We supply drive components to brands of radio-controlled cars. They want a standard-size digital steering servo with metal gears for 1/8 scale off-road buggies and truggies, in their kits and as a spare.

1. Volume is 20,000 a year, one version. It is a middle-priced product, so cost matters, but not ahead of the ratings.
2. At 6 V it must reach 2.08 N m at stall for 2 seconds (21.2 kg on a 10 mm arm), with the pull from any side. It must hold 0.5 N m lastingly.
3. It must turn 60 degrees in 0.14 s at 6 V and in 0.16 s at 4.8 V.
4. Pulses of 1 to 2 ms must command 120 degrees. A false signal at full torque must not wreck it.
5. Free play at the output: at most 1.5 degrees.
6. The body drops into a 41 x 20.5 mm chassis opening, with 5 mm more room below it for the lead at the output end. It is held in rubber grommets for 4.4 mm holes, spaced 49 x 10 mm. The output axis is 10 mm from the middle of that pattern, toward the lead.
7. At most 32 mm below the mounting face, 50 mm high overall, and 65 g.
8. Horns fit the 25-tooth, 5.9 mm spline with an M3 screw.
9. The receiver gives 4.8 to 6 V and up to 5 A through a three-pole plug at 2.54 mm pitch, supply in the middle. Lead: at least 220 mm.
10. It works in dust and grit; we claim no water resistance. A jammed linkage must not burn it out.
11. A stripped gear must be replaceable with a screwdriver, without soldering.
12. The top needs a flat place for a 7 x 13 mm label.
13. In house we have presswork, turning, milling, grinding, gear cutting, die casting, plastic and metal-powder moulding, and board assembly. Suppliers cover extrusions, forgings, sintering, rubber, heat treatment, plating, motors and bearings. Our finest hob is module 0.3, our smallest reamer 2 mm, and we grind no bore under 3 mm.

**Design reasoning**

**A narrow window for the gear ratio**

The opening is 20.5 mm wide, so I make the body 39.3 x 19.5 mm. A 17 mm motor standing upright at the end away from the output then leaves 1.2 mm of metal on each side of a 17.1 mm bore. I choose a coreless motor, 18 mm long. It has no iron core to speed up and stop, which suits a servo that makes small corrections all the time.

Its winding gives 16,500 rpm free and 14.5 mN m at 4.2 A on 6 V. Plug, lead and bridge bring the stall current down to about 4 A, so 13.8 mN m. With four meshes at 93% each, 75% of the torque arrives, and the ratio must be at least 2.08 / (0.0138 x 0.75) = 201. The speed at 4.8 V sets the other limit: 13,200 rpm x 6 / 375 degrees/s = 211. I settle on 49:11, 49:11, 35:10 and 32:11, which is 202:1. Both limits assume a cold motor already at speed.

Three stages would be cheaper. But the largest wheel that the opening allows, with 1 mm walls, is about 18.5 mm. That is 60 teeth at module 0.3, our finest hob, or 35 teeth at the module 0.5 that the last stage needs. Three such stages reach 60/11 x 60/11 x 35/11, about 95:1. So four it is.

**Folding the train onto two pins**

Four stages in a row put the motor 37.75 mm from the output. With half the output wheel and half the motor added, that is over 54 mm, and the opening is 41. So I fold the train. The first gear runs low on a centre pin, the second on an end pin directly above the motor, and the third on the centre pin again, above the first. The first three stages share 9 mm centres and the last has 10.75.

The end pin cannot start at the deck, because the motor's pinion turns there. It stands on a hood over that pinion, open on one side to let the first wheel in. The second gear is a bell that sits over the hood, so the two share height.

The last mesh carries 2.08 N m / 8 mm = 260 N on a face of 4.45 mm. That is 117 MPa before tooth shape and fillet are counted, and I estimate about 555 MPa at the output wheel's roots, still to be tested. High-strength aluminium yields near 500, so the second, third and output gears are case-hardening steel. At 20,000 a year a metal injection mould pays. It also lets the teeth run straight into a bell or a wheel, where a hob would need run-out. The second and third run on 2.03 mm bores, reamed before hardening, since we grind nothing so small.

The first wheel sees only about 8 N and turns fast, so it is hobbed from 7075 aluminium and pressed onto a hardened steel pinion. The motor pinion is hobbed brass. Its drilled 1.5 mm bore is cut into by the shaft's knurl, 1.58 mm over the crests.

**A 208 N pull on a 6 mm shaft**

On a 10 mm arm the stall torque is a side pull of 208 N, at mid spline. The bearings are 14.7 mm apart and the pull acts 6.2 mm above the upper one. The pull adds 208 x 20.9 / 14.7 = 296 N there and the mesh 277 x 7.5 / 14.7 = 141 N: 437 N in the worst direction. The lower bearing gets 48 N then, and up to 223 N with the pull reversed.

Plain bushes are the cheap alternative. With a friction coefficient of 0.1 they would take 0.1 x (437 x 3 + 48 x 2.5) N mm, about 0.14 N m. That is 7% of the stall torque, and the ratio has none to spare. So I use ball bearings: 6 x 13 x 3.5 mm above, rated 442 N static, and 5 x 11 x 3 mm below, rated 282 N. The 5.9 mm spline slips through the upper one.

The top cover is moulded in PA6-GF30, because one shot gives the bearing seat, bush seats, screw bosses, ears and stops. The pull acts 13.9 mm above the ears' underside, so across the 10 mm hole spacing each hole takes 208 x 13.9 / 10 / 2 = 145 N. At the ear's root, 5 mm away, half the ear's width at 2.6 mm thick sees about 67 MPa. Moist PA6-GF30 breaks near 110 MPa, but the notch at the root's 0.5 mm blend and fatigue are still to be worked out.

A tab on the output wheel meets two blocks in the cover 95 degrees to each side. At stall it presses with about 280 N, some 70 MPa on the nylon.

**Where the heat goes**

Holding 0.5 N m takes about 1 A. The winding has 6 V / 4.2 A = 1.43 ohm, so it makes 1.4 W for as long as the load lasts. An all-moulded case would be cheaper but would wrap the motor in an insulator. I make the middle case of 6063 aluminium, extruded, sawn and milled at both ends, with heat-sink paste between motor and bore. At stall the motor and electronics draw 24 W, which no case of this size sheds. The board therefore reads the motor's current over a shunt, and after 2 s cuts it back to the lasting level.

The motor is screwed to the gear deck, not to the case, so the deck sets the first mesh. The deck is PA6-GF30, moulded round the end pin. Eight keys on it wedge into the top cover and hold both ends of each axis in line.

**Sensor, wires and assembly**

A potentiometer hangs under the lower bearing and its shaft enters the output gear directly. Reading any earlier gear would put the train's backlash into the steering. The shaft's slit end is 0.08 mm wider than its socket and springs against the flats.

The board lies under the sensor, beside the motor, against a ledge of the case. A foam pad in the moulded bottom cover presses it home. Two wires go to the motor and three, in a loop, to the sensor. The three-wire lead leaves through a rubber relief trapped between case and bottom cover.

Assembly starts with the deck: bush, lower bearing, motor, sensor. It drops into the case; then come the first gear, centre pin, second gear, output gear, third gear and top cover. The wires are soldered to the board, board and relief seated, the motor's lugs soldered, and four 2 x 28 mm screws pull the stack together from below. For repair, the same four screws free the top cover, and the board stays wired. The centre pin slips into its deck bush with 0.01 mm of play, since a pressed pin would hold the first gear in. The deck below and the top cover above keep it in place.

**Against the list**

- Stall torque 2.08 N m: missed on paper, and to be tested. The ratio just gives it at 93% a mesh, but only cold: in 2 s, 23 W heat the 3 g winding by some 35 K, which costs over a tenth of the torque. It needs a stronger motor, and a plug for more than 4 A.
- Pull from any side: the bearings just hold it on paper, the upper one at 437 N of 442, and some makers rate that size lower; the ears and the deck's keys are to be tested. Horns longer than 10 mm ease it, but each millimetre that the link sits above mid spline adds 14 N, so the upper bearing must be a stronger one.
- Lasting 0.5 N m: to be tested. In still air at 10 W/m²K the case's 21 cm² of side alone would run nearly 70 K warm; covers, chassis and moving air must take their share. The winding, hotter still, has to be worked out against its maker's limit.
- Speed: 490 degrees/s free at 6 V against 429, and 392 at 4.8 V against 375, before friction. Running up the rotor adds about 0.013 s, so 60 degrees take 0.135 s at 6 V, which is thin and needs a test, and 0.166 s at 4.8 V: missed. The new motor must be faster too.
- Range: met, 120 degrees inside 190 between stops. The stops at full torque are to be tested, once the blow of the running rotor, which the 280 N leaves out, is known.
- Free play: about 1 degree estimated, of which the slipping centre pin and the thin teeth named below take 0.1, to be measured.
- Opening: met by the rigid body. The relief's outer flange brings it to 40.3 mm; its 3 mm rubber sleeve has to bend on the way through. Holes and output axis are as asked.
- Depth 28.3 mm, height 44.6 mm: met.
- Mass: the goal of 57 g is missed. My piece estimates add up to about 61 g without the lead's wires, which add 3 to 4 g. Against 65 g that is thin and has to be weighed.
- Spline, M3 thread, plug pattern and 255 mm lead: met. Current about 4 A: within the receiver's 5 A, but it is all that the plug is rated for, and only for seconds.
- Grit: rings sit at the shaft and under the screw heads, but the seams are only clamped. To be tested.
- Jammed linkage: the current cut-back is to be tested.
- Gear replacement: met but for the motor's pinion. The second, third and output gears lift out, and the first follows once the centre pin is drawn out by hand. For the pinion pressed onto the motor, the case would be sold as a spare with deck, motor, sensor, board and lead in it, ready soldered, which the buyer has yet to accept; a plug at the motor would take stall torque that the ratio can't spare.
- Label: met, 8 x 14.8 mm.
- Cost: not costed.

One more weak spot is the deck's seats for the fine gears, which may each lie anywhere in a 0.11 mm zone. If two err fully toward each other, the centres close by 0.11 mm, which takes 2 x 0.11 x tan 20° = 0.08 mm of backlash. The second gear's bore, up to 0.02 mm off centre, takes another 0.015 mm. With 0.06 mm of backlash the flanks would jam, so the fine wheels have thinner teeth that leave 0.1 mm. The last two stages, 10:1 together, nearly hide the added play from the output. But they have only 0.04 mm themselves, gone once their centres close by 0.055 mm; the top cover's seats and the deck's seat for the lower bearing, which share in setting them, still need a position tolerance.

The tips still miss what they need: they have 0.075 mm to the roots, and would strike them before the centres have closed by 0.11 mm. Shorter tips alone would let one pair of teeth part before the next meets when the seats err the other way. Shorter tips and deeper roots have to be worked out together, and the model below doesn't have them. The first mouldings must still be measured and the tool corrected.

design.py (build123d, millimetres) builds the pieces and their assembly, and ends with product, the parts list, where each made piece names the folder of its shop programs. Its other words: bodies: what moves as one, the first standing still; joins: how the copies of a body hold; joints: a tree, each at 0 in the pose drawn; stops: copies that meet at the end of a range; couples: gears, screws, belts and cables; cables: drawn only; order: each copy with the way it comes from, and how far; show: about six seconds of the product at work; stands: false if it is held, hung or bolted down; mounted: what a wall, door or bench holds; yearly: how many are made in a year; spec: the ratings, loads, sizes and flows of such a product; drives: what moves each axis; tools: tool points with their payload; tolerances: datums, sizes and fits that matter, by piece. Part 1 of 2:

FILE: design.py
from collections import namedtuple
from math import acos, cos, pi, radians, sin, sqrt, tan

from build123d import *


# Axes: all upright, on the centre line
OUTPUT_X = -10
CENTRE_X = 0.75
MOTOR_X = 9.75  # the end pin stands over the motor
TRAVEL = 95  # degrees to each side

# Levels above the floor; the servo stands on the heads of its case screws
BASE_Z = 1.1
CASE_Z = 3.8
DECK_Z = 21.5
COVER_Z = 22.3
EAR_Z = 28.3
ROOF_Z = 38.5
SADDLE_Z = 39.2
PAD_Z = 39.8
TIP_Z = 44.6

# Plan of the case stack
COVER_L, COVER_W, COVER_R = 39, 19.3, 1
CASE_L, CASE_W, CASE_R = 39.3, 19.5, 1
SCREW_X, SCREW_Y = 17.5, 7.75
SCREW_CLEAR = 2.2
DRAFT, INNER_DRAFT = 1, 0.5
EDGE = 0.2  # broken edges
LEAD_IN = 0.3
PLAY = 0.05
SPIGOT_PLAY = 0.1  # a side, round the mouldings' spigots
END_FLOAT = 0.2  # along each pin, between the deck and the top cover
PRESS = 0.01  # interference in metal, a side
NYLON_PRESS = 0.05  # interference of bearings, bushes and keys in the mouldings, across
THROUGH = 5  # length of a cut that only has to pass a wall

# Top cover, outside
EAR_SPAN, EAR_T, EAR_CORNER, EAR_BLEND = 54, 2.6, 1.8, 0.5
EAR_HOLE, EAR_SLOT = 4.4, 2.6  # for standard servo grommets
EAR_PITCH_X, EAR_PITCH_Y = 49, 10
NOSE_X, NOSE_ANGLE, ROOF_EDGE_R = 16.6, 30, 0.3
SADDLE_X, SADDLE_L, SADDLE_ANGLE, SADDLE_BACK_ANGLE = -4, 12, 25, 45
DOME_Z, DOME_R, DOME_SPAN = 38.8, 100, 14.5
SCOOP_R, SCOOP_Y, SCOOP_Z = 8.5, 14.9, 43.9
PAD_X, PAD_L, PAD_W, PAD_H = -4.6, 20.4, 9.8, 1.6
PAD_FOOT_L, PAD_FOOT_W = 22.6, 11.4
DIMPLE_D, DIMPLE_PIP, DIMPLE_DEPTH = 1.6, 0.6, 0.2
INDEX_X, INDEX_D = -18.5, 0.8
RECESS_X, RECESS_W, RECESS_DEPTH = 8.1, 15.4, 0.3
LABEL_L, LABEL_W, LABEL_T, LABEL_GAP = 8, 14.8, 0.2, 0.5
NICK_X, NICK_W, NICK_DEPTH, NICK_TOP_Z = -15.6, 0.7, 0.3, 22.9  # across the seam of deck and top cover

# Top cover, inside
ROOM_L, ROOM_W, ROOM_R = 36.7, 17.2, 0.6
CEILING_Z, CEILING_NOSE = 37.1, 2.2
VAULT_L, VAULT_W, VAULT_Z, VAULT_SLOPE = 9.4, 13.6, 37.9, 25  # coring under the saddle
SCREW_BOSS_D, SCREW_PILOT, PILOT_TOP_Z = 3.9, 1.7, 36
BEARING_BOSS_D, BEARING_WEB, BUSH_BOSS_D = 15, 5.2, 7.4
RIB, RIB_Z = 1.1, 34.5
STOP_FROM_R, STOP_T, STOP_Z = 6.7, 3.2, 31.4
SEAL_BORE, SEAL_ROOM, LIP_BORE = 7.3, 1.1, 6.3

# Middle case
CAVITY_L, CAVITY_W, CAVITY_TO_X = 36.8, 16.2, 6
MOTOR_BORE, WEB, WEB_ARC = 17.1, 1.2, 100
END_POCKET_X, END_POCKET_W = 15.3, 14.4
PORT_LUG_D, PORT_MOUTH, DIE_R = 4.6, 1.5, 0.4
REBATE_L, REBATE_W, REBATE_R = 37.1, 17.3, 1.6
TOP_REBATE = 1

# Spigot lips of deck and bottom cover
LIP = 0.9
LIP_FROM_X, LIP_TO_X = -15.9, 2  # side lips
END_LIP_Y = (4.4, 5.9)

# Gear deck
DECK_TOP_Z, SPIGOT_DRAFT = 22.8, 5
KEY_X, KEY_Y, SIDE_KEY_L, END_KEY_L, KEY_Z = 13.9, 4.4, 2.8, 2.4, 24.6
CUP_SEAT_D, POT_Z = 13.4, 18.7  # cup of the lower bearing, whose underside carries the potentiometer
DECK_BOSS_D, DECK_PAD = 9, 0.8
HOOD_D, HOOD_BORE, HOOD_WINDOW = 6.8, 5.05, 1.3
HOOD_ROOF_Z, HOOD_WALL_Z, HOOD_TOP_Z = 25.1, 27.5, 28.1
POT_FENCE_L, POT_FENCE_H = 7, 1.5
POT_BOSS_D, POT_PILOT, POT_PILOT_L = 3.5, 1.4, 6

# Bottom cover
FLOOR = 1
TRAY_L, TRAY_W, CORNER_PAD_D = 37, 17.2, 5.8
HEAD_SEAT_Z, HEAD_RECESS_D = 1.8, 4.2
RING_BORE, RING_DEPTH = 2.7, 0.8
FOAM_X, FOAM_L, FOAM_W, FOAM_T, FOAM_R = -7, 10, 14, 2.5, 2
LIP_GAP = 0.15  # under the board

# Gears, 20 degree involute. The fine stages have module 0.3 and 2 mm bores
Gear = namedtuple("Gear", "module teeth shift")
PRESSURE_ANGLE = 20
PINION_LASH, WHEEL_LASH, FINE_WHEEL_LASH = 0.01, 0.03, 0.09  # taken off the teeth: 0.04 of backlash in the last two meshes, 0.1 in the fine ones
PINION_FILLET, WHEEL_FILLET = 0.3, 0.5  # radii at the roots, in modules
MOTOR_PINION, WHEEL_1 = Gear(0.3, 11, 0.45), Gear(0.3, 49, -0.45)
PINION_1, WHEEL_2 = Gear(0.3, 11, 0.45), Gear(0.3, 49, -0.45)
PINION_2, WHEEL_3 = Gear(0.4, 10, 0.4), Gear(0.4, 35, -0.4)
PINION_3, OUTPUT_WHEEL = Gear(0.5, 11, 0.45), Gear(0.5, 32, -0.45)
SEAT_ZONE, BORE_ZONE = 0.11, 0.04  # position of the deck's seats for the fine stages, and of the second gear's bore to its teeth
MESH_TURN = 180 / PINION_2.teeth  # gears 1 and 2 and the motor stand turned by this
GEAR_BORE, GEAR_CHAMFER = 2.03, 0.1  # too small to grind, so reamed before the quench, which moves so small a bore by under 0.01
STUB_1 = 3.6  # the teeth, turned down to this, key the first pinion in its soft wheel
FACE_1, FACE_2, FACE_3, FACE_4 = 1, 1.8, 2.5, 4.5
PINION_1_L, GEAR_2_L, GEAR_3_L, MOTOR_PINION_L = 3.45, 9.5, 7.35, 2
BELL_D, BELL_BORE, BELL_H = 9.4, 7.3, 5.2
DISH_3 = (6, 10.4, 1)  # the third wheel's recess: inner and outer diameter, depth
GEAR_1_Z, GEAR_2_Z, OUTPUT_WHEEL_Z = 23.1, 24.45, 26.55  # 0.35 or more between wheels that overlap
BELL_DEPTH = HOOD_TOP_Z + PLAY - GEAR_2_Z
GEAR_3_Z = GEAR_1_Z + PINION_1_L + PLAY
MOTOR_PINION_Z = 22.7

# Pins and bushes. The end pin is fast in the deck; the centre pin slips into its deck bush, and both slip into the top cover, with 0.01.
# The gears run on them with 0.02, which with the teeth and the bearings leaves 1 degree of free play at the spline.
PIN_D, CENTRE_PIN_L, END_PIN_L = 2.01, 15, 10
BUSH_D, BUSH_L, BUSH_BORE, BUSH_PROUD = 5, 2.8, 2.02, 0.1  # 225 N at stall puts 20 MPa on the nylon
DECK_BUSH_D, DECK_BUSH_BORE = 7, 2.02  # 150 N at stall puts 20 MPa on the nylon
END_PIN_IN = 2
DECK_BUSH_L = GEAR_1_Z - PLAY - DECK_Z
CENTRE_BUSH_Z = DECK_Z + DECK_BUSH_L + PINION_1_L + GEAR_3_L + END_FLOAT
END_BUSH_Z = HOOD_TOP_Z + GEAR_2_L - BELL_DEPTH + END_FLOAT
END_PIN_Z = HOOD_TOP_Z - END_PIN_IN

Bearing = namedtuple("Bearing", "bore outside width ring")
UPPER_BEARING, UPPER_BEARING_Z = Bearing(6, 13, 3.5, 1), 34.25  # 618/6, the open and narrow 686, static rating 442 N
LOWER_BEARING = Bearing(5, 11, 3, 0.9)  # 618/5, the open and narrow 685, static rating 282 N
LOWER_BEARING_Z = DECK_TOP_Z - LOWER_BEARING.width
RING_RELIEF, RING_RELIEF_DEPTH = 0.3, 0.2  # round and behind each inner ring
JOURNAL_PLAY, OUTPUT_FLOAT = 0.01, 0.15  # both journals are ground to g6 and slip into their bearings
SHANK_D, SHOULDER_D, SHOULDER_R = 5.9, 6.6, 0.5
DISH_4 = (7.2, 11.6, 2.6)  # the output wheel's recess
TAB_FROM_R, TAB_H, TAB_ANGLE = 6.6, 2.8, 2 * 360 / OUTPUT_WHEEL.teeth
SPLINE_TEETH, SPLINE_D, SPLINE_ROOT, SPLINE_L, SPLINE_CHAMFER = 25, 5.9, 5.3, 4.8, 0.4  # 25T servo spline
HORN_THREAD, HORN_THREAD_L, HORN_DRILL, HORN_DRILL_L, HORN_SINK = 3, 5.5, 2.5, 8, 3.4  # M3 horn screw
UPPER_JOURNAL_D, LOWER_JOURNAL_D = UPPER_BEARING.bore - JOURNAL_PLAY, LOWER_BEARING.bore - JOURNAL_PLAY
FOOT_Z = LOWER_BEARING_Z + 2 * PLAY
SOCKET_FLATS, SOCKET_FLATS_Z, SOCKET_RAMP, SOCKET_TOP_Z = 2, 22.3, 1, 29
SHAFT_RING = (6, 0.8)

# Bought units
MOTOR_D, MOTOR_L, MOTOR_BOSS_D, MOTOR_BOSS_H, MOTOR_SHAFT, MOTOR_KNURL = 17, 18, 5, 1, 1.5, 1.58
MOTOR_CAN, MOTOR_CAP, MAGNET_D, MAGNET_L, CUP_D, CUP_WALL, CUP_L, CUP_FLOOR = 1.2, 2, 12.4, 13, 14.2, 0.7, 11.2, 1.2
MOTOR_FRONT, MOTOR_HOLE_PITCH, MOTOR_HOLE_L, MOTOR_SCREW_CLEAR = 3, 11, 2.4, 1.8
MOTOR_LUG_X, MOTOR_LUG_Y, MOTOR_LUG = -2.5, 3.6, (0.4, 1.6, 1.1)
POT_SIDE, POT_H, POT_COLLAR_D, POT_COLLAR_H = 11, 4.5, 4.2, 0.6
POT_SHAFT, POT_FLATS, POT_SLIT, POT_TIP_Z, POT_FLATS_Z = 3, 2.08, 0.5, 24, 20
POT_WALL, POT_WIPER_D, POT_WIPER_H = 1, 8.4, 1.9
POT_PIN_Y, POT_PIN_PITCH, POT_PIN = 4.5, 2.5, (1, 0.3, 2)
POT_SCREW_X = OUTPUT_X + POT_SIDE / 2 + POT_BOSS_D / 2 + PLAY
Screw = namedtuple("Screw", "d length thread shank pitch head_d head_h")
CASE_SCREW = Screw(2, 28, 8, 1.7, 0.9, 3.7, HEAD_SEAT_Z)
POT_SCREW = Screw(1.7, 4, 4, 1.7, 0.7, 4.8, 1.3)
MOTOR_SCREW = Screw(1.6, 3, 3, 1.6, 0.35, 3.2, 1.3)  # ISO 7045 M1.6 x 3
SCREW_RING = (1.7, 0.6)

# Control board and wiring
BOARD_FROM_X, BOARD_TO_X, BOARD_W, BOARD_T, BOARD_Z = -17.3, 0.9, 17.1, 1, 4.9
BOARD_NOTCH_X, BOARD_NOTCH_Y, BOARD_R = -15, 6, 0.6
LEAD_PAD_X, LEAD_PAD_PITCH = -14, 2.4
MOTOR_PAD_X, MOTOR_PAD_Y, MOTOR_WIRE_X, MOTOR_WIRE_BOW = -1.2, MOTOR_LUG_Y, 2.9, 1.5
POT_PAD_X, POT_PAD_Y, POT_PAD_PITCH = -11.4, 6.9, 1.8
WIRE, MOTOR_WIRE, POT_WIRE = 1.4, 1, 0.7
LEAD_Z = 4.1
NECK_W, NECK_H = 6.2, 3.4  # strain relief
NOTCH_W, NOTCH_H = 5.9, 3  # smaller than its neck, which is squeezed onto the lead
LOOP_Y, LOOP_R = -4.5, 2.2  # slack of the sensor wires
FLANGE_W, FLANGE_T, SLEEVE_L, SLEEVE_R = 8, 1, 3, 1
LEAD_RUN = ((-39, -0.4, 0), (-50, -0.9, 0.1), (-62, -2.8, 0.15))  # x, y and slope of the lead on the floor
COIL_X, COIL_Y, COIL_RADII, COIL_END_R, COIL_TAIL = -75, -4.2, (22, 19, 16), 7, 9  # the rest of the 255 mm lead
PLUG_L, PLUG_W, PLUG_H, PLUG_PITCH = 14, 7.9, 2.7, 2.54  # JR / Futaba receiver plug
PLUG_KEY, PLUG_ENTRY, PLUG_SOCKET, PLUG_LATCH = 0.5, (1.6, 2, 1.6), (0.9, 6, 0.9), (1.6, 3, 0.4)

FOOT = (Align.CENTER, Align.CENTER, Align.MIN)
HANGING = (Align.CENTER, Align.CENTER, Align.MAX)
CORNERS = [(sx * SCREW_X, sy * SCREW_Y) for sx in (-1, 1) for sy in (-1, 1)]
MOTOR_HOLES = [(0, side * MOTOR_HOLE_PITCH / 2) for side in (-1, 1)]


def level(z):
    return Plane.XY.offset(z)


def below(z):
    """A face at height z that looks down."""
    return Plane((0, 0, z), x_dir=(1, 0, 0), z_dir=(0, 0, -1))


def polar(r, angle):
    return r * cos(angle), r * sin(angle)


def rims(part, z, d):
    """The round edges of diameter d at height z."""
    return part.edges().filter_by(GeomType.CIRCLE).filter_by(lambda e: abs(e.radius - d / 2) < 1e-3 and abs(e.arc_center.Z - z) < 1e-3)


def seat(d, depth):
    """The room of a seat that rises from z = 0, with a 30 degree lead-in."""
    with BuildPart() as room:
        Cylinder(d / 2, depth, align=FOOT)
        Cone(d / 2 + LEAD_IN * tan(radians(30)), d / 2, LEAD_IN, align=FOOT)
    return room.part


def bearing_seat(bearing):
    """The room that a bearing is pressed into, up to a shoulder that touches only its outer ring."""
    with BuildPart() as room:
        add(seat(bearing.outside - NYLON_PRESS, bearing.width))
        Cylinder(bearing.bore / 2 + bearing.ring + RING_RELIEF, bearing.width + RING_RELIEF_DEPTH, align=FOOT)
    return room.part


def dish(inner, outer, depth):
    """The ring-shaped recess that cores out a moulded wheel from z = 0."""
    with BuildPart() as room:
        with BuildSketch(Plane.XZ) as section:
            with Locations(((inner + outer) / 4, 0)):
                Trapezoid((outer - inner) / 2, depth, 90 - SPIGOT_DRAFT, align=(Align.CENTER, Align.MIN))
            fillet(section.vertices().group_by(Axis.Y)[-1], SHOULDER_R)
        revolve(axis=Axis.Z)
    return room.part


def tooth_lead_in(gear, z):
    """The ring that is taken off the ends of the teeth at height z, so that they slide into mesh."""
    outside = tip_d(gear) / 2 + EDGE
    with BuildPart() as ring:
        with BuildSketch(Plane.XZ):
            Polygon((outside, z), (outside - 2 * EDGE, z), (outside, z - 2 * EDGE), align=None)
        revolve(axis=Axis.Z)
    return ring.part


def tip_d(gear):
    return gear.module * (gear.teeth + 2 + 2 * gear.shift)


def root_d(gear):
    return gear.module * (gear.teeth - 2.5 + 2 * gear.shift)


def lash(gear):
    if gear in (WHEEL_1, WHEEL_2):
        return FINE_WHEEL_LASH
    return PINION_LASH if gear.shift > 0 else WHEEL_LASH


def half_tooth(gear, r):
    """Half the angle that a tooth takes at radius r; below the base circle the flank is radial."""
    pressure = radians(PRESSURE_ANGLE)
    roll = acos(min(1, gear.module * gear.teeth / 2 * cos(pressure) / r))
    return (pi / 2 + 2 * gear.shift * tan(pressure) - lash(gear) / gear.module) / gear.teeth + tan(pressure) - pressure - tan(roll) + roll


def root_fillet(gear):
    """The fillet between flank and root circle: its radius, and the radius of the gear at which it leaves the flank."""
    radius = gear.module * (PINION_FILLET if gear.shift > 0 else WHEEL_FILLET)
    centre, base = root_d(gear) / 2 + radius, gear.module * gear.teeth / 2 * cos(radians(PRESSURE_ANGLE))
    unwound = sqrt(max(centre ** 2 - base ** 2, radius ** 2)) - radius
    return radius, sqrt(centre ** 2 - radius ** 2 - 2 * radius * unwound)


def gear_sketch(gear):
    """Involute teeth, the first on +x; each flank runs into the root circle on a tangent fillet."""
    tip, root, pitch = tip_d(gear) / 2, root_d(gear) / 2, 2 * pi / gear.teeth
    radius, foot = root_fillet(gear)
    radii = [foot + (tip - foot) * (k / 6) ** 2 for k in range(7)]
    at_foot, at_tip = half_tooth(gear, foot), half_tooth(gear, tip)
    at_root = at_foot + acos((foot ** 2 + (root + radius) ** 2 - radius ** 2) / (2 * foot * (root + radius)))
    with BuildSketch() as teeth:
        with BuildLine():
            for middle in (k * pitch for k in range(gear.teeth)):
                RadiusArc(polar(root, middle - at_root), polar(foot, middle - at_foot), radius)
                Spline([polar(r, middle - half_tooth(gear, r)) for r in radii])
                ThreePointArc(polar(tip, middle - at_tip), polar(tip, middle), polar(tip, middle + at_tip))
                Spline([polar(r, middle + half_tooth(gear, r)) for r in radii[::-1]])
                RadiusArc(polar(foot, middle + at_foot), polar(root, middle + at_root), radius)
                ThreePointArc(polar(root, middle + at_root), polar(root, middle + pitch / 2), polar(root, middle + pitch - at_root))
        make_face()
    return teeth.sketch


def serration(pinion, stub):
    """Corners of the broached hole that takes a pinion's stub: tight on the flanks and tips, free at the roots."""
    inner, outer = root_d(pinion) / 2 + 2 * PLAY, stub / 2 - PRESS
    flank = [(r, half_tooth(pinion, r) - PRESS / r) for r in (inner, (inner + outer) / 2, outer)]
    tooth = [(r, -half) for r, half in flank] + [(outer, 0)] + flank[::-1]
    return [polar(r, 2 * pi * k / pinion.teeth + angle) for k in range(pinion.teeth) for r, angle in tooth]


def lips_sketch(backing=0):
    """The spigot that enters a rebate of the middle case, clear of the screws, the motor and the lead; backing widens it outward."""
    inner_y, outer_y = END_LIP_Y
    with BuildSketch() as lips:
        with Locations(((LIP_FROM_X + LIP_TO_X) / 2, 0)), GridLocations(0, REBATE_W - 2 * SPIGOT_PLAY - LIP + backing, 1, 2):
            Rectangle(LIP_TO_X - LIP_FROM_X, LIP + backing)
        with GridLocations(REBATE_L - 2 * SPIGOT_PLAY - LIP + backing, inner_y + outer_y, 2, 2):
            Rectangle(LIP + backing, outer_y - inner_y)
    return lips.sketch


def nick():
    """The small notch in the seam above the red case, near the lead end."""
    with BuildPart() as room:
        with Locations((NICK_X, -COVER_W / 2, DECK_Z)):
            Box(NICK_W, 2 * NICK_DEPTH, NICK_TOP_Z - DECK_Z, align=FOOT)
    return room.part


def top_cover_skin():
    """The top cover as one solid, before it is hollowed."""
    saddle_from, saddle_to, end = SADDLE_X - SADDLE_L / 2, SADDLE_X + SADDLE_L / 2, COVER_L / 2
    front_foot = saddle_to + (SADDLE_Z - ROOF_Z) / tan(radians(SADDLE_ANGLE))
    back_foot = saddle_from - (SADDLE_Z - CEILING_Z) / tan(radians(SADDLE_BACK_ANGLE))
    with BuildPart() as skin:
        # roof: saddle, label face and nose in side view, and a shallow dome round the output
        with BuildSketch(Plane.XZ):
            Polygon((back_foot, EAR_Z), (end, EAR_Z), (end, ROOF_Z - (end - NOSE_X) * tan(radians(NOSE_ANGLE))), (NOSE_X, ROOF_Z),
                    (front_foot, ROOF_Z), (saddle_to, SADDLE_Z), (saddle_from, SADDLE_Z), (back_foot, CEILING_Z), align=None)
        extrude(amount=COVER_W, both=True)
        with BuildSketch(Plane.XZ):
            with Locations((OUTPUT_X, DOME_Z - DOME_R)):
                Circle(DOME_R)
            with Locations((OUTPUT_X, EAR_Z)):
                Rectangle(DOME_SPAN, PAD_Z - EAR_Z, align=Align.MIN, mode=Mode.INTERSECT)
        revolve(axis=Axis((OUTPUT_X, 0, 0), (0, 0, 1)))
        # walls, drafted both ways from the parting line under the ears
        with BuildSketch(level(EAR_Z)):
            RectangleRounded(COVER_L, COVER_W, COVER_R)
        extrude(amount=PAD_Z - EAR_Z, taper=DRAFT, mode=Mode.INTERSECT)
        with BuildSketch(level(EAR_Z)):
            RectangleRounded(COVER_L, COVER_W, COVER_R)
        extrude(amount=COVER_Z - EAR_Z, taper=INNER_DRAFT)
        # scoops in the saddle's sides
        with Locations((SADDLE_X, -SCOOP_Y, SCOOP_Z), (SADDLE_X, SCOOP_Y, SCOOP_Z)):
            Sphere(SCOOP_R, rotation=(0, 90, 0), mode=Mode.SUBTRACT)
        # the roof's edge is eased all round
        walls = skin.faces().filter_by(lambda face: face.bounding_box().size.Z > 2 * EAR_T and face.center().Z > EAR_Z)
        fillet(walls.edges().filter_by(lambda edge: edge.bounding_box().min.Z > EAR_Z + EAR_T), ROOF_EDGE_R)
        # oval pad, gate dimple and index pip
        with BuildSketch(level(PAD_Z - PAD_H)), Locations((PAD_X, 0)):
            Ellipse(PAD_FOOT_L / 2, PAD_FOOT_W / 2)
        with BuildSketch(level(PAD_Z)), Locations((PAD_X, 0)):
            Ellipse(PAD_L / 2, PAD_W / 2)
        loft(ruled=True)
        fillet(skin.faces().filter_by(Plane.XY).sort_by(Axis.Z)[-1].edges(), EDGE)
        with BuildSketch(level(PAD_Z)):
            Circle(DIMPLE_D / 2)
            Circle(DIMPLE_PIP / 2, mode=Mode.SUBTRACT)
        extrude(amount=-DIMPLE_DEPTH, mode=Mode.SUBTRACT)
        with Locations((INDEX_X, 0, DOME_Z - (INDEX_X - OUTPUT_X) ** 2 / (2 * DOME_R))):
            Sphere(INDEX_D / 2)
        # label recess, open toward the nose
        with BuildSketch(level(ROOF_Z)), Locations((RECESS_X, 0)):
            Rectangle(end, RECESS_W, align=(Align.MIN, Align.CENTER))
        extrude(amount=-RECESS_DEPTH, mode=Mode.SUBTRACT)
        # ears, with a blend at each root
        with BuildSketch(level(EAR_Z)) as ears:
            Rectangle(EAR_SPAN, COVER_W)
            chamfer(ears.vertices(), EAR_CORNER)
        extrude(amount=EAR_T, taper=DRAFT)
        with BuildSketch(Plane.XZ), Locations((0, EAR_Z + EAR_T)):
            root = end - EAR_T * tan(radians(DRAFT))
            Rectangle(2 * (root + EAR_BLEND), EAR_BLEND, align=(Align.CENTER, Align.MIN))
            with Locations((-root - EAR_BLEND, EAR_BLEND), (root + EAR_BLEND, EAR_BLEND)):
                Circle(EAR_BLEND + PLAY / 2, mode=Mode.SUBTRACT)
        extrude(amount=COVER_W / 2 - COVER_R, both=True)
        with BuildSketch(level(EAR_Z)):
            with GridLocations(EAR_PITCH_X, EAR_PITCH_Y, 2, 2):
                Circle(EAR_HOLE / 2)
            with GridLocations(EAR_SPAN, EAR_PITCH_Y, 2, 2):
                Rectangle(EAR_HOLE, EAR_SLOT)
        extrude(amount=EAR_T + EAR_BLEND, mode=Mode.SUBTRACT)
    return skin.part


def top_cover_room():
    """The gear room, less its bosses and ribs"""
    with BuildPart() as room:
        with BuildSketch(level(COVER_Z)):
            RectangleRounded(ROOM_L, ROOM_W, ROOM_R)
        extrude(amount=CEILING_Z - COVER_Z, taper=INNER_DRAFT)
        with BuildSketch(level(COVER_Z)):
            RectangleRounded(ROOM_L + LEAD_IN, ROOM_W + LEAD_IN, ROOM_R + LEAD_IN / 2)
        extrude(amount=2 * LEAD_IN, taper=30)
        with BuildSketch(level(CEILING_Z)), Locations((SADDLE_X, 0)):
            RectangleRounded(VAULT_L, VAULT_W, ROOM_R)
        extrude(amount=VAULT_Z - CEILING_Z, taper=VAULT_SLOPE)
        with BuildSketch(Plane.XZ), Locations((ROOM_L / 2, CEILING_Z)):
            Polygon((0, 0), (-CEILING_NOSE, 0), (0, -CEILING_NOSE * tan(radians(NOSE_ANGLE))), align=None)
        extrude(amount=ROOM_W / 2, both=True, mode=Mode.SUBTRACT)
        # the end wall is hollowed to clear the output wheel and its tab
        with BuildSketch(level(COVER_Z)), Locations((OUTPUT_X, 0)):
            Circle(ROOM_W / 2)
            Rectangle(ROOM_W, ROOM_W / 2, align=(Align.MAX, Align.CENTER), mode=Mode.INTERSECT)
        extrude(amount=UPPER_BEARING_Z - COVER_Z, taper=INNER_DRAFT)
        # bosses for the case screws, the upper bearing and the pin bushes
        with BuildSketch(level(COVER_Z)), Locations(*CORNERS):
            Circle(SCREW_BOSS_D / 2)
        extrude(amount=VAULT_Z - COVER_Z, taper=-INNER_DRAFT, mode=Mode.SUBTRACT)
        for x, z, d in ((OUTPUT_X, UPPER_BEARING_Z, BEARING_BOSS_D), (CENTRE_X, CENTRE_BUSH_Z + BUSH_PROUD, BUSH_BOSS_D), (MOTOR_X, END_BUSH_Z + BUSH_PROUD, BUSH_BOSS_D)):
            with BuildSketch(level(z)), Locations((x, 0)):
                Circle(d / 2)
            extrude(amount=ROOF_Z - z, taper=-DRAFT, mode=Mode.SUBTRACT)
        # webs and ribs tie the bosses to each other and to the walls
        with BuildSketch(level(UPPER_BEARING_Z)), Locations((OUTPUT_X, 0)):
            Rectangle(BEARING_WEB, COVER_W)
            Rectangle(COVER_W, BEARING_WEB, align=(Align.MAX, Align.CENTER))
        extrude(amount=ROOF_Z - UPPER_BEARING_Z, taper=-DRAFT, mode=Mode.SUBTRACT)
        with BuildSketch(level(RIB_Z)):
            Rectangle(COVER_L, RIB)
            with Locations((CENTRE_X, 0), (MOTOR_X, 0)):
                Rectangle(RIB, COVER_W)
        extrude(amount=ROOF_Z - RIB_Z, taper=-DRAFT, mode=Mode.SUBTRACT)
        # two stop blocks on the side walls meet the output's tab face to face
        with BuildSketch(level(STOP_Z)), Locations((OUTPUT_X, 0)):
            for side in (-1, 1):
                with Locations(Rot(0, 0, 180 + side * (TRAVEL + TAB_ANGLE / 2))), Locations((STOP_FROM_R, side * STOP_T / 2)):
                    Rectangle(THROUGH, STOP_T, align=(Align.MIN, Align.CENTER))
        extrude(amount=ROOF_Z - STOP_Z, taper=-INNER_DRAFT, mode=Mode.SUBTRACT)
    return room.part


def make_top_cover():
    with BuildPart() as cover:
        add(top_cover_skin())
        add(top_cover_room(), mode=Mode.SUBTRACT)
        add(nick(), mode=Mode.SUBTRACT)
        with Locations((OUTPUT_X, 0, PAD_Z)):
            Hole(LIP_BORE / 2, PAD_Z - UPPER_BEARING_Z)
        # seats of the upper bearing, the shaft seal and the pin bushes
        with Locations((OUTPUT_X, 0, UPPER_BEARING_Z)):
            add(bearing_seat(UPPER_BEARING), mode=Mode.SUBTRACT)
            with Locations((0, 0, UPPER_BEARING.width + RING_RELIEF_DEPTH)):
                add(seat(SEAL_BORE, SEAL_ROOM), mode=Mode.SUBTRACT)
        with Locations((CENTRE_X, 0, CENTRE_BUSH_Z + BUSH_PROUD), (MOTOR_X, 0, END_BUSH_Z + BUSH_PROUD)):
            add(seat(BUSH_D - NYLON_PRESS, BUSH_L - BUSH_PROUD), mode=Mode.SUBTRACT)
        # pilots for the case screws
        with BuildSketch(level(COVER_Z)), Locations(*CORNERS):
            Circle(SCREW_PILOT / 2)
        extrude(amount=PILOT_TOP_Z - COVER_Z, taper=INNER_DRAFT, mode=Mode.SUBTRACT)
        with Locations(level(COVER_Z)), Locations(*CORNERS):
            Cone(SCREW_CLEAR / 2, SCREW_PILOT / 2 - PLAY, CASE_SCREW.pitch, align=FOOT, mode=Mode.SUBTRACT)
    return cover.part


def case_section(bore=MOTOR_BORE):
    """The extrusion: a room for the electronics, the motor's bore with an end pocket, and four open screw ports"""
    with BuildSketch() as voids:
        with Locations((-CAVITY_L / 2, 0)):
            Rectangle(CAVITY_L / 2 + CAVITY_TO_X, CAVITY_W, align=(Align.MIN, Align.CENTER))
        with Locations((MOTOR_X, 0)):
            Circle(MOTOR_BORE / 2 + WEB, mode=Mode.SUBTRACT)
        with Locations(*CORNERS[:2]):
            Circle(PORT_LUG_D / 2, mode=Mode.SUBTRACT)
        fillet(voids.vertices(), 2 * DIE_R)
        for x, y in CORNERS[:2]:
            with Locations(Pos(x, y) * Rot(0, 0, -45 if y > 0 else 45)):
                Rectangle(PORT_LUG_D, PORT_MOUTH, align=(Align.MIN, Align.CENTER))
        with Locations((MOTOR_X, 0)):
            Circle(bore / 2)
        with Locations((END_POCKET_X, 0)):
            RectangleRounded(CAVITY_L / 2 - END_POCKET_X, END_POCKET_W, DIE_R, align=(Align.MIN, Align.CENTER))
        with Locations(*CORNERS):
            Circle(SCREW_CLEAR / 2)
    with BuildSketch() as section:
        RectangleRounded(CASE_L, CASE_W, CASE_R)
        add(voids.sketch, mode=Mode.SUBTRACT)
    return section.sketch


def make_middle_case():
    height = DECK_Z - CASE_Z
    with BuildPart() as case:
        extrude(case_section(), amount=height)
        # rebates for the deck above, and for the board and the bottom cover below
        with BuildSketch(level(height)):
            RectangleRounded(REBATE_L, REBATE_W, REBATE_R)
        extrude(amount=-TOP_REBATE, mode=Mode.SUBTRACT)
        with BuildSketch():
            RectangleRounded(REBATE_L, REBATE_W, REBATE_R)
        extrude(amount=BOARD_Z + BOARD_T - CASE_Z, mode=Mode.SUBTRACT)
        # notch for the strain relief
        with Locations((-CASE_L / 2, 0, LEAD_Z - CASE_Z)):
            Box(THROUGH, NOTCH_W, NOTCH_H, mode=Mode.SUBTRACT)
        # lead-ins of both rebates
        for end in (below(0), level(height)):
            with BuildSketch(end):
                RectangleRounded(REBATE_L + 2 * LEAD_IN, REBATE_W + 2 * LEAD_IN, REBATE_R + LEAD_IN)
            extrude(amount=-LEAD_IN, taper=45, mode=Mode.SUBTRACT)
        # lead-in of the motor's bore along the web; at the sides the rebate leads the motor in
        with BuildSketch(Pos(MOTOR_X, 0, height - TOP_REBATE) * Rot(90, 180 - WEB_ARC / 2, 0)), Locations((MOTOR_BORE / 2, 0)):
            Polygon((LEAD_IN, 0), (-LEAD_IN, 0), (-LEAD_IN, -2 * LEAD_IN), align=None)
        revolve(axis=Axis((MOTOR_X, 0, 0), (0, 0, 1)), revolution_arc=WEB_ARC, mode=Mode.SUBTRACT)
    return case.part


def make_gear_deck():
    """Carries the gear train above, and the motor and the potentiometer below; only the edge of its flange shows."""
    boss_z = DECK_Z + DECK_BUSH_L - BUSH_PROUD
    with BuildPart() as deck:
        with BuildSketch(level(DECK_Z)):
            RectangleRounded(COVER_L, COVER_W, COVER_R)
        extrude(amount=COVER_Z - DECK_Z, taper=DRAFT)
        chamfer(deck.faces().sort_by(Axis.Z)[-1].edges(), EDGE)
        add(nick(), mode=Mode.SUBTRACT)
        with BuildSketch(level(COVER_Z)):
            Rectangle(ROOM_L - 2 * SPIGOT_PLAY, ROOM_W - 2 * SPIGOT_PLAY)
            with Locations(*CORNERS):
                Circle(SCREW_BOSS_D / 2 + EDGE, mode=Mode.SUBTRACT)
        extrude(amount=DECK_TOP_Z - COVER_Z, taper=SPIGOT_DRAFT)
        # eight keys wedge into the top cover beside its corners, and hold both ends of each axis in line
        with BuildSketch(level(COVER_Z)):
            with GridLocations(2 * KEY_X, ROOM_W + NYLON_PRESS - RIB, 2, 2):
                Rectangle(SIDE_KEY_L, RIB)
            with GridLocations(ROOM_L + NYLON_PRESS - RIB, 2 * KEY_Y, 2, 2):
                Rectangle(RIB, END_KEY_L)
        extrude(amount=KEY_Z - COVER_Z, taper=INNER_DRAFT)
        chamfer(deck.edges().group_by(Axis.Z)[-1], LEAD_IN)
        extrude(lips_sketch().moved(Pos(0, 0, DECK_Z)), amount=EDGE - TOP_REBATE, taper=SPIGOT_DRAFT)
        # boss of the centre bush, and the pad beside the motor that the bush stands on
        with BuildSketch(level(DECK_TOP_Z)), Locations((CENTRE_X, 0)):
            Circle(DECK_BOSS_D / 2)
        extrude(amount=boss_z - DECK_TOP_Z, taper=DRAFT)
        with BuildSketch(level(DECK_Z)):
            with Locations((CENTRE_X, 0)):
                Circle(DECK_BOSS_D / 2 + RIB)
            with Locations((MOTOR_X, 0)):
                Circle(MOTOR_D / 2 + EDGE, mode=Mode.SUBTRACT)
        extrude(amount=-DECK_PAD, taper=SPIGOT_DRAFT)
        # hood over the motor pinion, open toward gear 1; the end pin is moulded into its roof
        with Locations((MOTOR_X, 0, DECK_TOP_Z)):
            Cone(HOOD_D / 2, HOOD_D / 2 - EDGE, HOOD_WALL_Z - DECK_TOP_Z, align=FOOT)
        with BuildSketch(level(DECK_TOP_Z)), Locations((MOTOR_X - HOOD_WINDOW, 0)):
            Rectangle(HOOD_D / 2 - HOOD_WINDOW, 2 * HOOD_D, align=(Align.MAX, Align.CENTER))
        extrude(amount=HOOD_TOP_Z - DECK_TOP_Z, taper=-INNER_DRAFT, mode=Mode.SUBTRACT)
        with Locations((MOTOR_X, 0, DECK_Z)):
            Cylinder(HOOD_BORE / 2, HOOD_ROOF_Z - DECK_Z, align=FOOT, mode=Mode.SUBTRACT)
        with BuildSketch(level(HOOD_ROOF_Z)), Locations((MOTOR_X, 0)):
            Circle(HOOD_BORE / 2 - EDGE)
        extrude(amount=HOOD_TOP_Z - HOOD_ROOF_Z, taper=DRAFT)
        # cup of the lower bearing, with the fences and the screw boss of the potentiometer
        with BuildSketch(level(DECK_Z)), Locations((OUTPUT_X, 0)):
            Circle(CUP_SEAT_D / 2)
        extrude(amount=POT_Z - DECK_Z, taper=DRAFT)
        with BuildSketch(level(DECK_Z)), Locations((OUTPUT_X, 0)), GridLocations(0, POT_SIDE + 2 * PLAY + RIB + EDGE, 1, 2):
            Rectangle(POT_FENCE_L, RIB + EDGE)
        extrude(amount=POT_Z - POT_FENCE_H - DECK_Z, taper=INNER_DRAFT)
        with BuildSketch(level(DECK_Z)), Locations((POT_SCREW_X, 0)):
            Circle(POT_BOSS_D / 2)
        extrude(amount=POT_Z - POT_H + 2 * PLAY - DECK_Z, taper=INNER_DRAFT)
        # seats and holes
        with Locations(below(DECK_TOP_Z)), Locations((OUTPUT_X, 0)):
            add(bearing_seat(LOWER_BEARING), mode=Mode.SUBTRACT)
        with Locations(below(boss_z)), Locations((CENTRE_X, 0)):
            add(seat(DECK_BUSH_D - NYLON_PRESS, boss_z - DECK_Z), mode=Mode.SUBTRACT)
        with Locations((MOTOR_X, 0, HOOD_TOP_Z)):
            Hole(PIN_D / 2, END_PIN_IN)
        with Locations((OUTPUT_X, 0, POT_Z)):
            add(seat(POT_COLLAR_D + 2 * PLAY, LOWER_BEARING_Z - POT_Z), mode=Mode.SUBTRACT)
        with BuildSketch(level(POT_Z - POT_H)), Locations((POT_SCREW_X, 0)):
            Circle(POT_PILOT / 2)
        extrude(amount=POT_PILOT_L, taper=INNER_DRAFT, mode=Mode.SUBTRACT)
        with Locations((MOTOR_X, 0, DECK_TOP_Z)), Locations(*MOTOR_HOLES):
            Hole(MOTOR_SCREW_CLEAR / 2)
        with Locations(level(COVER_Z)), Locations(*CORNERS):
            Hole(SCREW_CLEAR / 2)
        chamfer(rims(deck.part, DECK_Z, HOOD_BORE), LEAD_IN)
    return deck.part


def bottom_cover_skin():
    """The bottom cover as one solid, with the open recesses of the screw heads."""
    with BuildPart() as skin:
        with BuildSketch(level(CASE_Z)):
            RectangleRounded(COVER_L, COVER_W, COVER_R)
        extrude(amount=BASE_Z - CASE_Z, taper=DRAFT)
        fillet(skin.faces().sort_by(Axis.Z)[0].edges(), LEAD_IN)
        with BuildSketch(level(HEAD_SEAT_Z)), GridLocations(2 * SCREW_X + HEAD_RECESS_D, 2 * SCREW_Y + HEAD_RECESS_D, 2, 2):
            RectangleRounded(2 * HEAD_RECESS_D, 2 * HEAD_RECESS_D, HEAD_RECESS_D / 2)
        extrude(amount=-HEAD_SEAT_Z, mode=Mode.SUBTRACT)
        # screw holes, with seats for their rings
        with Locations(below(HEAD_SEAT_Z)), Locations(*CORNERS):
            CounterBoreHole(SCREW_CLEAR / 2, RING_BORE / 2, RING_DEPTH)
    return skin.part


def make_bottom_cover():
    floor_z = BASE_Z + FLOOR
    with BuildPart() as cover:
        add(bottom_cover_skin())
        # tray; its wall steps in under each lip
        with BuildSketch(level(CASE_Z)):
            Rectangle(TRAY_L, TRAY_W)
            with Locations(*CORNERS):
                Circle(CORNER_PAD_D / 2, mode=Mode.SUBTRACT)
            add(lips_sketch(backing=LIP), mode=Mode.SUBTRACT)
        extrude(amount=floor_z - CASE_Z, taper=DRAFT, mode=Mode.SUBTRACT)
        # room for the motor's end
        with Locations((MOTOR_X, 0, DECK_Z - MOTOR_L - EDGE)):
            Cylinder(MOTOR_D / 2 + EDGE, FLOOR, align=FOOT, mode=Mode.SUBTRACT)
        # the lips locate the cover and stop just under the board
        extrude(lips_sketch().moved(Pos(0, 0, CASE_Z)), amount=BOARD_Z - LIP_GAP - CASE_Z, taper=SPIGOT_DRAFT)
        # notch for the strain relief
        with Locations((-COVER_L / 2, 0, LEAD_Z)):
            Box(THROUGH, NOTCH_W, NOTCH_H, mode=Mode.SUBTRACT)
    return cover.part


def make_label():
    with BuildPart() as label:
        with BuildSketch():
            RectangleRounded(LABEL_L, LABEL_W, LABEL_GAP)
        extrude(amount=LABEL_T)
    return label.part


def make_insulating_pad():
    """Squeezed by a third under the transistors, it presses the board onto its ledge"""
    with BuildPart() as pad:
        with BuildSketch():
            RectangleRounded(FOAM_L, FOAM_W, FOAM_R)
        extrude(amount=FOAM_T)
    return pad.part


def make_strain_relief():
    """The neck lies in the notches of case and cover, with a flange on each side of the wall; the origin is on the wall's outer face"""
    wall = (CASE_L - TRAY_L) / 2
    with BuildPart() as relief:
        with BuildSketch():
            Rectangle(wall, NECK_W, align=(Align.MIN, Align.CENTER))
            with Locations((wall / 2, 0)), GridLocations(wall + FLANGE_T, 0, 2, 1):
                RectangleRounded(FLANGE_T, FLANGE_W, LEAD_IN)
        extrude(amount=NECK_H / 2, both=True)
        with BuildSketch(Plane.YZ.offset(-FLANGE_T)):
            RectangleRounded(NECK_W, NECK_H - 2 * PLAY, SLEEVE_R)
        extrude(amount=-SLEEVE_L, taper=DRAFT)
        with BuildSketch(Plane.YZ):
            SlotOverall(3 * WIRE + PLAY, WIRE + PLAY)
        extrude(amount=FLANGE_T + SLEEVE_L, both=True, mode=Mode.SUBTRACT)
    return relief.part


def make_motor_pinion():
    """The crests of the shaft's knurl cut into its bore"""
    with BuildPart() as pinion:
        extrude(gear_sketch(MOTOR_PINION), amount=MOTOR_PINION_L)
        add(tooth_lead_in(MOTOR_PINION, MOTOR_PINION_L), mode=Mode.SUBTRACT)
        with Locations(level(MOTOR_PINION_L)):
            Hole(MOTOR_SHAFT / 2)
        with Locations(below(0)):
            CounterSinkHole(MOTOR_SHAFT / 2, MOTOR_SHAFT / 2 + GEAR_CHAMFER, MOTOR_PINION_L, 90)
    return pinion.part


def make_first_pinion():
    """Its teeth are turned down to a stub that is pressed into the wheel"""
    outside = tip_d(PINION_1) / 2 + EDGE
    with BuildPart() as pinion:
        extrude(gear_sketch(PINION_1), amount=PINION_1_L)
        with BuildSketch(Plane.XZ):
            Polygon((STUB_1 / 2 - EDGE, 0), (outside, 0), (outside, FACE_1), (STUB_1 / 2, FACE_1), (STUB_1 / 2, EDGE), align=None)
        revolve(axis=Axis.Z, mode=Mode.SUBTRACT)
        add(tooth_lead_in(PINION_1, PINION_1_L), mode=Mode.SUBTRACT)
        with Locations(below(0), level(PINION_1_L)):
            CounterSinkHole(GEAR_BORE / 2, GEAR_BORE / 2 + GEAR_CHAMFER, PINION_1_L, 90)
    return pinion.part


def make_first_wheel():
    """A flat wheel with a serrated hole for its pinion"""
    with BuildPart() as wheel:
        extrude(gear_sketch(WHEEL_1), amount=FACE_1)
        with BuildSketch():
            Polygon(*serration(PINION_1, STUB_1), align=None)
        extrude(amount=FACE_1, mode=Mode.SUBTRACT)
        with Locations(level(FACE_1)):
            CounterSinkHole(root_d(PINION_1) / 2, (STUB_1 + EDGE) / 2, FACE_1, 90)
    return wheel.part


def second_gear_blank():
    """Wheel, bell and pinion in one piece, as moulded; the bell sits over the deck's hood"""
    with BuildPart() as gear:
        extrude(gear_sketch(WHEEL_2), amount=FACE_2)
        with BuildSketch(level(FACE_2)):
            Circle(BELL_D / 2)
        extrude(amount=BELL_H - FACE_2, taper=INNER_DRAFT)
        fillet(gear.faces().sort_by(Axis.Z)[-1].edges() + rims(gear.part, FACE_2, BELL_D), SHOULDER_R)
        Cone(BELL_BORE / 2, BELL_BORE / 2 - PLAY, BELL_DEPTH, align=FOOT, mode=Mode.SUBTRACT)
        add(seat(BELL_BORE - PLAY, LEAD_IN), mode=Mode.SUBTRACT)
        extrude(gear_sketch(PINION_2).moved(Pos(0, 0, BELL_H)), amount=GEAR_2_L - BELL_H)
        add(tooth_lead_in(PINION_2, GEAR_2_L), mode=Mode.SUBTRACT)
    return gear.part


def make_second_gear():
    with BuildPart() as gear:
        add(second_gear_blank())
        with Locations(below(BELL_DEPTH)):
            CounterSinkHole(GEAR_BORE / 2, GEAR_BORE / 2 + EDGE, GEAR_2_L, 90)
    return gear.part


def third_gear_blank():
    """Wheel and pinion in one piece, as moulded; z = 0 is the wheel's dished face, which lies uppermost in the servo"""
    with BuildPart() as gear:
        extrude(gear_sketch(WHEEL_3), amount=FACE_3)
        add(tooth_lead_in(WHEEL_3, FACE_3), mode=Mode.SUBTRACT)
        add(dish(*DISH_3), mode=Mode.SUBTRACT)
        extrude(gear_sketch(PINION_3).moved(Pos(0, 0, FACE_3)), amount=GEAR_3_L - FACE_3)
        add(tooth_lead_in(PINION_3, GEAR_3_L), mode=Mode.SUBTRACT)
    return gear.part


def make_third_gear():
    with BuildPart() as gear:
        add(third_gear_blank())
        with Locations(level(GEAR_3_L)):
            CounterSinkHole(GEAR_BORE / 2, GEAR_BORE / 2 + EDGE, GEAR_3_L, 90)
    return gear.part


def socket():
    """The room for the potentiometer's shaft, from z = 0 at the output's foot: round at the mouth, then a ramp to two flats"""
    depth, flats_z, radius = SOCKET_TOP_Z - FOOT_Z, SOCKET_FLATS_Z - FOOT_Z, POT_SHAFT / 2 + PLAY
    with BuildPart() as room:
        add(seat(2 * radius, depth))
        with BuildSketch(Plane.XZ):
            Polygon((SOCKET_FLATS / 2, depth), (SOCKET_FLATS / 2, flats_z), (radius + PLAY, flats_z - SOCKET_RAMP), (radius + PLAY, depth), align=None)
            mirror(about=Plane.YZ)
        extrude(amount=radius, both=True, mode=Mode.SUBTRACT)
    return room.part


def output_blank(stock=0):
    """The output gear as moulded, z = 0 under its wheel; stock is left on both journals for grinding."""
    foot, shank_end, tip = FOOT_Z - OUTPUT_WHEEL_Z, DECK_TOP_Z - OUTPUT_WHEEL_Z, TIP_Z - OUTPUT_WHEEL_Z
    pitch = 2 * pi / SPLINE_TEETH
    tooth = ((SPLINE_ROOT, -0.42), (SPLINE_D, -0.12), (SPLINE_D, 0.12), (SPLINE_ROOT, 0.42))  # diameter, share of the pitch
    with BuildPart() as gear:
        # spline, with its chamfer
        with BuildSketch(level(tip - SPLINE_L)):
            Polygon(*[polar(d / 2, (k + share) * pitch) for k in range(SPLINE_TEETH) for d, share in tooth], align=None)
        extrude(amount=SPLINE_L)
        with BuildSketch(Plane.XZ), Locations((SPLINE_D / 2, tip)):
            Polygon((-SPLINE_CHAMFER, 0), (SPLINE_CHAMFER, -2 * SPLINE_CHAMFER), (SPLINE_CHAMFER, 0), align=None)
        revolve(axis=Axis.Z, mode=Mode.SUBTRACT)
        # upper journal: the spline's grooves run out on a cone, which leads the bearing and the seal on
        journal = UPPER_JOURNAL_D / 2 + stock
        Cylinder(journal, tip - SPLINE_L, align=FOOT)
        with Locations((0, 0, tip - SPLINE_L)):
            Cone(journal, SPLINE_ROOT / 2 - PLAY, SPLINE_CHAMFER, align=FOOT)
        # wheel; three teeth that never mesh are joined to a land, which carries the stop tab
        extrude(gear_sketch(OUTPUT_WHEEL), amount=FACE_4)
        with BuildSketch():
            Circle(tip_d(OUTPUT_WHEEL) / 2)
            Circle(TAB_FROM_R, mode=Mode.SUBTRACT)
            Polygon((0, 0), *[polar(tip_d(OUTPUT_WHEEL), pi + side * radians(TAB_ANGLE / 2)) for side in (-1, 1)], align=None, mode=Mode.INTERSECT)
        extrude(amount=FACE_4 + TAB_H)
        add(dish(*DISH_4), mode=Mode.SUBTRACT)
        # shoulder, shank and lower journal
        with BuildSketch(level(FACE_4)):
            Circle(SHOULDER_D / 2)
        extrude(amount=UPPER_BEARING_Z - OUTPUT_FLOAT - OUTPUT_WHEEL_Z - FACE_4, taper=INNER_DRAFT)
        with BuildSketch():
            Circle(SHANK_D / 2)
        extrude(amount=shank_end, taper=INNER_DRAFT)
        fillet(rims(gear.part, FACE_4, SHOULDER_D) + rims(gear.part, 0, SHANK_D), SHOULDER_R)
        Cylinder(LOWER_JOURNAL_D / 2 + stock, -foot, align=HANGING)
        chamfer(rims(gear.part, foot, LOWER_JOURNAL_D + 2 * stock), LEAD_IN + stock)
        with Locations((0, 0, foot)):
            add(socket(), mode=Mode.SUBTRACT)
    return gear.part


def make_output_gear():
    with BuildPart() as gear:
        add(output_blank())
        with Locations((0, 0, TIP_Z - OUTPUT_WHEEL_Z)):
            CounterSinkHole(HORN_THREAD / 2, HORN_SINK / 2, HORN_THREAD_L, 90)
            Hole(HORN_DRILL / 2, HORN_DRILL_L)
    return gear.part


def bush(d, length, bore, nose):
    """Its outside is knurled to bite into the moulding, and drawn plain"""
    with BuildPart() as part:
        Cylinder(d / 2, length, align=FOOT)
        Hole(bore / 2)
        chamfer(rims(part.part, 0, d), nose)
        chamfer(rims(part.part, 0, bore), GEAR_CHAMFER)
        chamfer(rims(part.part, length, bore), EDGE)
    return part.part


def make_pin_bush():
    return bush(BUSH_D, BUSH_L, BUSH_BORE, EDGE)


def make_deck_bush():
    return bush(DECK_BUSH_D, DECK_BUSH_L, DECK_BUSH_BORE, GEAR_CHAMFER)


def board_sketch():
    with BuildSketch() as outline:
        with Locations((BOARD_FROM_X, 0)):
            Rectangle(BOARD_TO_X - BOARD_FROM_X, 2 * BOARD_NOTCH_Y, align=(Align.MIN, Align.CENTER))
        with Locations((BOARD_NOTCH_X, 0)):
            Rectangle(BOARD_TO_X - BOARD_NOTCH_X, BOARD_W, align=(Align.MIN, Align.CENTER))
        fillet(outline.vertices(), BOARD_R)
    return outline.sketch


def make_control_board():
    with BuildPart() as board:
        extrude(board_sketch(), amount=BOARD_T)
    return board.part

def make_motor_stator():
    """Can, magnet and brush cap of the coreless motor; z = 0 is its front face"""
    with BuildPart() as stator:
        with Locations((0, 0, -MOTOR_L)):
            Cylinder(MOTOR_D / 2, MOTOR_L, align=FOOT)
        Cylinder(MOTOR_BOSS_D / 2, MOTOR_BOSS_H, align=FOOT)
        chamfer(rims(stator.part, 0, MOTOR_D) + rims(stator.part, -MOTOR_L, MOTOR_D), LEAD_IN)
        chamfer(rims(stator.part, MOTOR_BOSS_H, MOTOR_BOSS_D), EDGE / 2)
        with Locations((0, 0, MOTOR_CAP - MOTOR_L)):
            Cylinder(MOTOR_D / 2 - MOTOR_CAN, MOTOR_L - MOTOR_CAP - MOTOR_FRONT, align=FOOT, mode=Mode.SUBTRACT)
        with Locations((0, 0, -MAGNET_L)):
            Cylinder(MAGNET_D / 2, MAGNET_L, align=FOOT)
            Cylinder((MOTOR_SHAFT + PLAY) / 2, MOTOR_L, align=FOOT, mode=Mode.SUBTRACT)
        with Locations(*MOTOR_HOLES):
            Hole(MOTOR_SCREW.d / 2, MOTOR_HOLE_L)
        with Locations((MOTOR_LUG_X, 0, -MOTOR_L)), GridLocations(0, 2 * MOTOR_LUG_Y, 1, 2):
            Box(*MOTOR_LUG, align=HANGING)
    return stator.part


def make_motor_rotor():
    """Cup winding and shaft, whose end is knurled for the pinion"""
    tail = MOTOR_CAP + PLAY - MOTOR_L
    with BuildPart() as rotor:
        with Locations((0, 0, -MAGNET_L - EDGE - CUP_FLOOR)):
            Cylinder(CUP_D / 2, CUP_L, align=FOOT)
            with Locations((0, 0, CUP_FLOOR)):
                Cylinder(CUP_D / 2 - CUP_WALL, CUP_L, align=FOOT, mode=Mode.SUBTRACT)
        with Locations((0, 0, tail)):
            Cylinder(MOTOR_SHAFT / 2, MOTOR_PINION_Z - DECK_Z - tail, align=FOOT)
        with Locations((0, 0, MOTOR_PINION_Z - DECK_Z)):
            Cylinder(MOTOR_KNURL / 2, MOTOR_PINION_L, align=FOOT)
        chamfer(rotor.faces().sort_by(Axis.Z)[-1].edges(), EDGE)
    return rotor.part


def make_potentiometer_body():
    """z = 0 is the face that bears on the deck"""
    with BuildPart() as body:
        with BuildSketch():
            RectangleRounded(POT_SIDE, POT_SIDE, POT_WALL)
        extrude(amount=-POT_H)
        Cylinder(POT_COLLAR_D / 2, POT_COLLAR_H, align=FOOT)
        with Locations((0, 0, POT_WALL - POT_H)):
            Cylinder((POT_SHAFT + PLAY) / 2, POT_H, align=FOOT, mode=Mode.SUBTRACT)
            Cylinder(POT_SIDE / 2 - POT_WALL, POT_WIPER_H + 2 * PLAY, align=FOOT, mode=Mode.SUBTRACT)
        with Locations((0, POT_PIN_Y, -POT_H)), GridLocations(POT_PIN_PITCH, 0, 3, 1):
            Box(*POT_PIN, align=HANGING)
    return body.part


def make_potentiometer_shaft():
    """Its slit end is 0.08 wider than the output's socket, so both tines spring against the flats and leave no lost motion"""
    foot = POT_WALL + PLAY - POT_H
    with BuildPart() as shaft:
        with Locations((0, 0, foot)):
            Cylinder(POT_WIPER_D / 2, POT_WIPER_H, align=FOOT)
            Cylinder(POT_SHAFT / 2, POT_TIP_Z - POT_Z - foot, align=FOOT)
        with Locations((0, 0, POT_FLATS_Z - POT_Z)), GridLocations(POT_FLATS + POT_SHAFT, 0, 2, 1):
            Box(POT_SHAFT, POT_SHAFT, POT_TIP_Z - POT_FLATS_Z, align=FOOT, mode=Mode.SUBTRACT)
        chamfer(shaft.faces().sort_by(Axis.Z)[-1].edges(), LEAD_IN)
        with Locations((0, 0, POT_FLATS_Z - POT_Z)):
            Box(POT_SLIT, POT_SHAFT, POT_TIP_Z - POT_FLATS_Z, align=FOOT, mode=Mode.SUBTRACT)
    return shaft.part


def inner_ring(bearing):
    with BuildPart() as ring:
        Cylinder(bearing.bore / 2 + bearing.ring, bearing.width, align=FOOT)
        Hole(bearing.bore / 2)
        chamfer(ring.edges().filter_by(GeomType.CIRCLE).group_by(SortBy.RADIUS)[0], EDGE / 2)
    return ring.part


def outer_ring(bearing):
    with BuildPart() as ring:
        Cylinder(bearing.outside / 2, bearing.width, align=FOOT)
        chamfer(ring.edges().filter_by(GeomType.CIRCLE), EDGE / 2)
        Hole(bearing.bore / 2 + bearing.ring + PLAY / 2)
        with Locations((0, 0, 0), (0, 0, bearing.width)):
            Cylinder(bearing.outside / 2 - bearing.ring, 2 * EDGE, mode=Mode.SUBTRACT)
    return ring.part


def make_upper_bearing_inner_ring():
    return inner_ring(UPPER_BEARING)


def make_upper_bearing_outer_ring():
    return outer_ring(UPPER_BEARING)


def make_lower_bearing_inner_ring():
    return inner_ring(LOWER_BEARING)


def make_lower_bearing_outer_ring():
    return outer_ring(LOWER_BEARING)


def dowel(length):
    with BuildPart() as pin:
        Cylinder(PIN_D / 2, length, align=FOOT)
        chamfer(pin.edges().filter_by(GeomType.CIRCLE), EDGE)
    return pin.part


def make_centre_pin():
    return dowel(CENTRE_PIN_L)


def make_end_pin():
    return dowel(END_PIN_L)


def pan_screw(screw):
    """A cross-recessed screw, the shank toward -z."""
    with BuildPart() as part:
        Cylinder(screw.head_d / 2, screw.head_h, align=FOOT)
        fillet(part.faces().sort_by(Axis.Z)[-1].edges(), screw.head_h / 3)
        with Locations((0, 0, -screw.length)):
            Cylinder(screw.shank / 2, screw.length, align=FOOT)
            Cylinder(screw.d / 2, screw.thread, align=FOOT)
        chamfer(rims(part.part, -screw.length, screw.d), LEAD_IN)
        with BuildSketch(level(screw.head_h)), PolarLocations(0, 2, 0, 180):
            Rectangle(screw.d, screw.d / 4)
        extrude(amount=-0.6 * screw.head_h, mode=Mode.SUBTRACT)
    return part.part


def make_case_screw():
    return pan_screw(CASE_SCREW)


def make_potentiometer_screw():
    return pan_screw(POT_SCREW)


def make_motor_screw():
    return pan_screw(MOTOR_SCREW)


def o_ring(bore, cord):
    with BuildPart() as ring:
        Torus((bore + cord) / 2, cord / 2)
    return ring.part


def make_shaft_seal():
    return o_ring(*SHAFT_RING)


def make_screw_seal():
    return o_ring(*SCREW_RING)


def make_plug():
    """Three-pole receiver plug; the wires enter at y = 0, the pins at the far end"""
    with BuildPart() as plug:
        Box(PLUG_W, PLUG_L, PLUG_H, align=(Align.CENTER, Align.MIN, Align.MIN))
        chamfer(plug.edges().filter_by(Axis.Y).group_by(Axis.Z)[-1], PLUG_KEY)  # keys it in the receiver
        with Locations((0, 0, PLUG_H / 2)), GridLocations(PLUG_PITCH, 0, 3, 1):
            Box(*PLUG_ENTRY, align=(Align.CENTER, Align.MIN, Align.CENTER), mode=Mode.SUBTRACT)
            with Locations((0, PLUG_L, 0)):
                Box(*PLUG_SOCKET, align=(Align.CENTER, Align.MAX, Align.CENTER), mode=Mode.SUBTRACT)
            with Locations((0, PLUG_L / 2, PLUG_H / 2)):
                Box(*PLUG_LATCH, align=HANGING, mode=Mode.SUBTRACT)
    return plug.part


PLUG_X = COIL_X + COIL_END_R
PLUG_Y = COIL_Y - 2 * (COIL_RADII[0] - COIL_RADII[1] + COIL_RADII[2]) + COIL_END_R + COIL_TAIL
FLIP = Rot(180, 0, 0)
TURNED = Rot(0, 0, MESH_TURN)
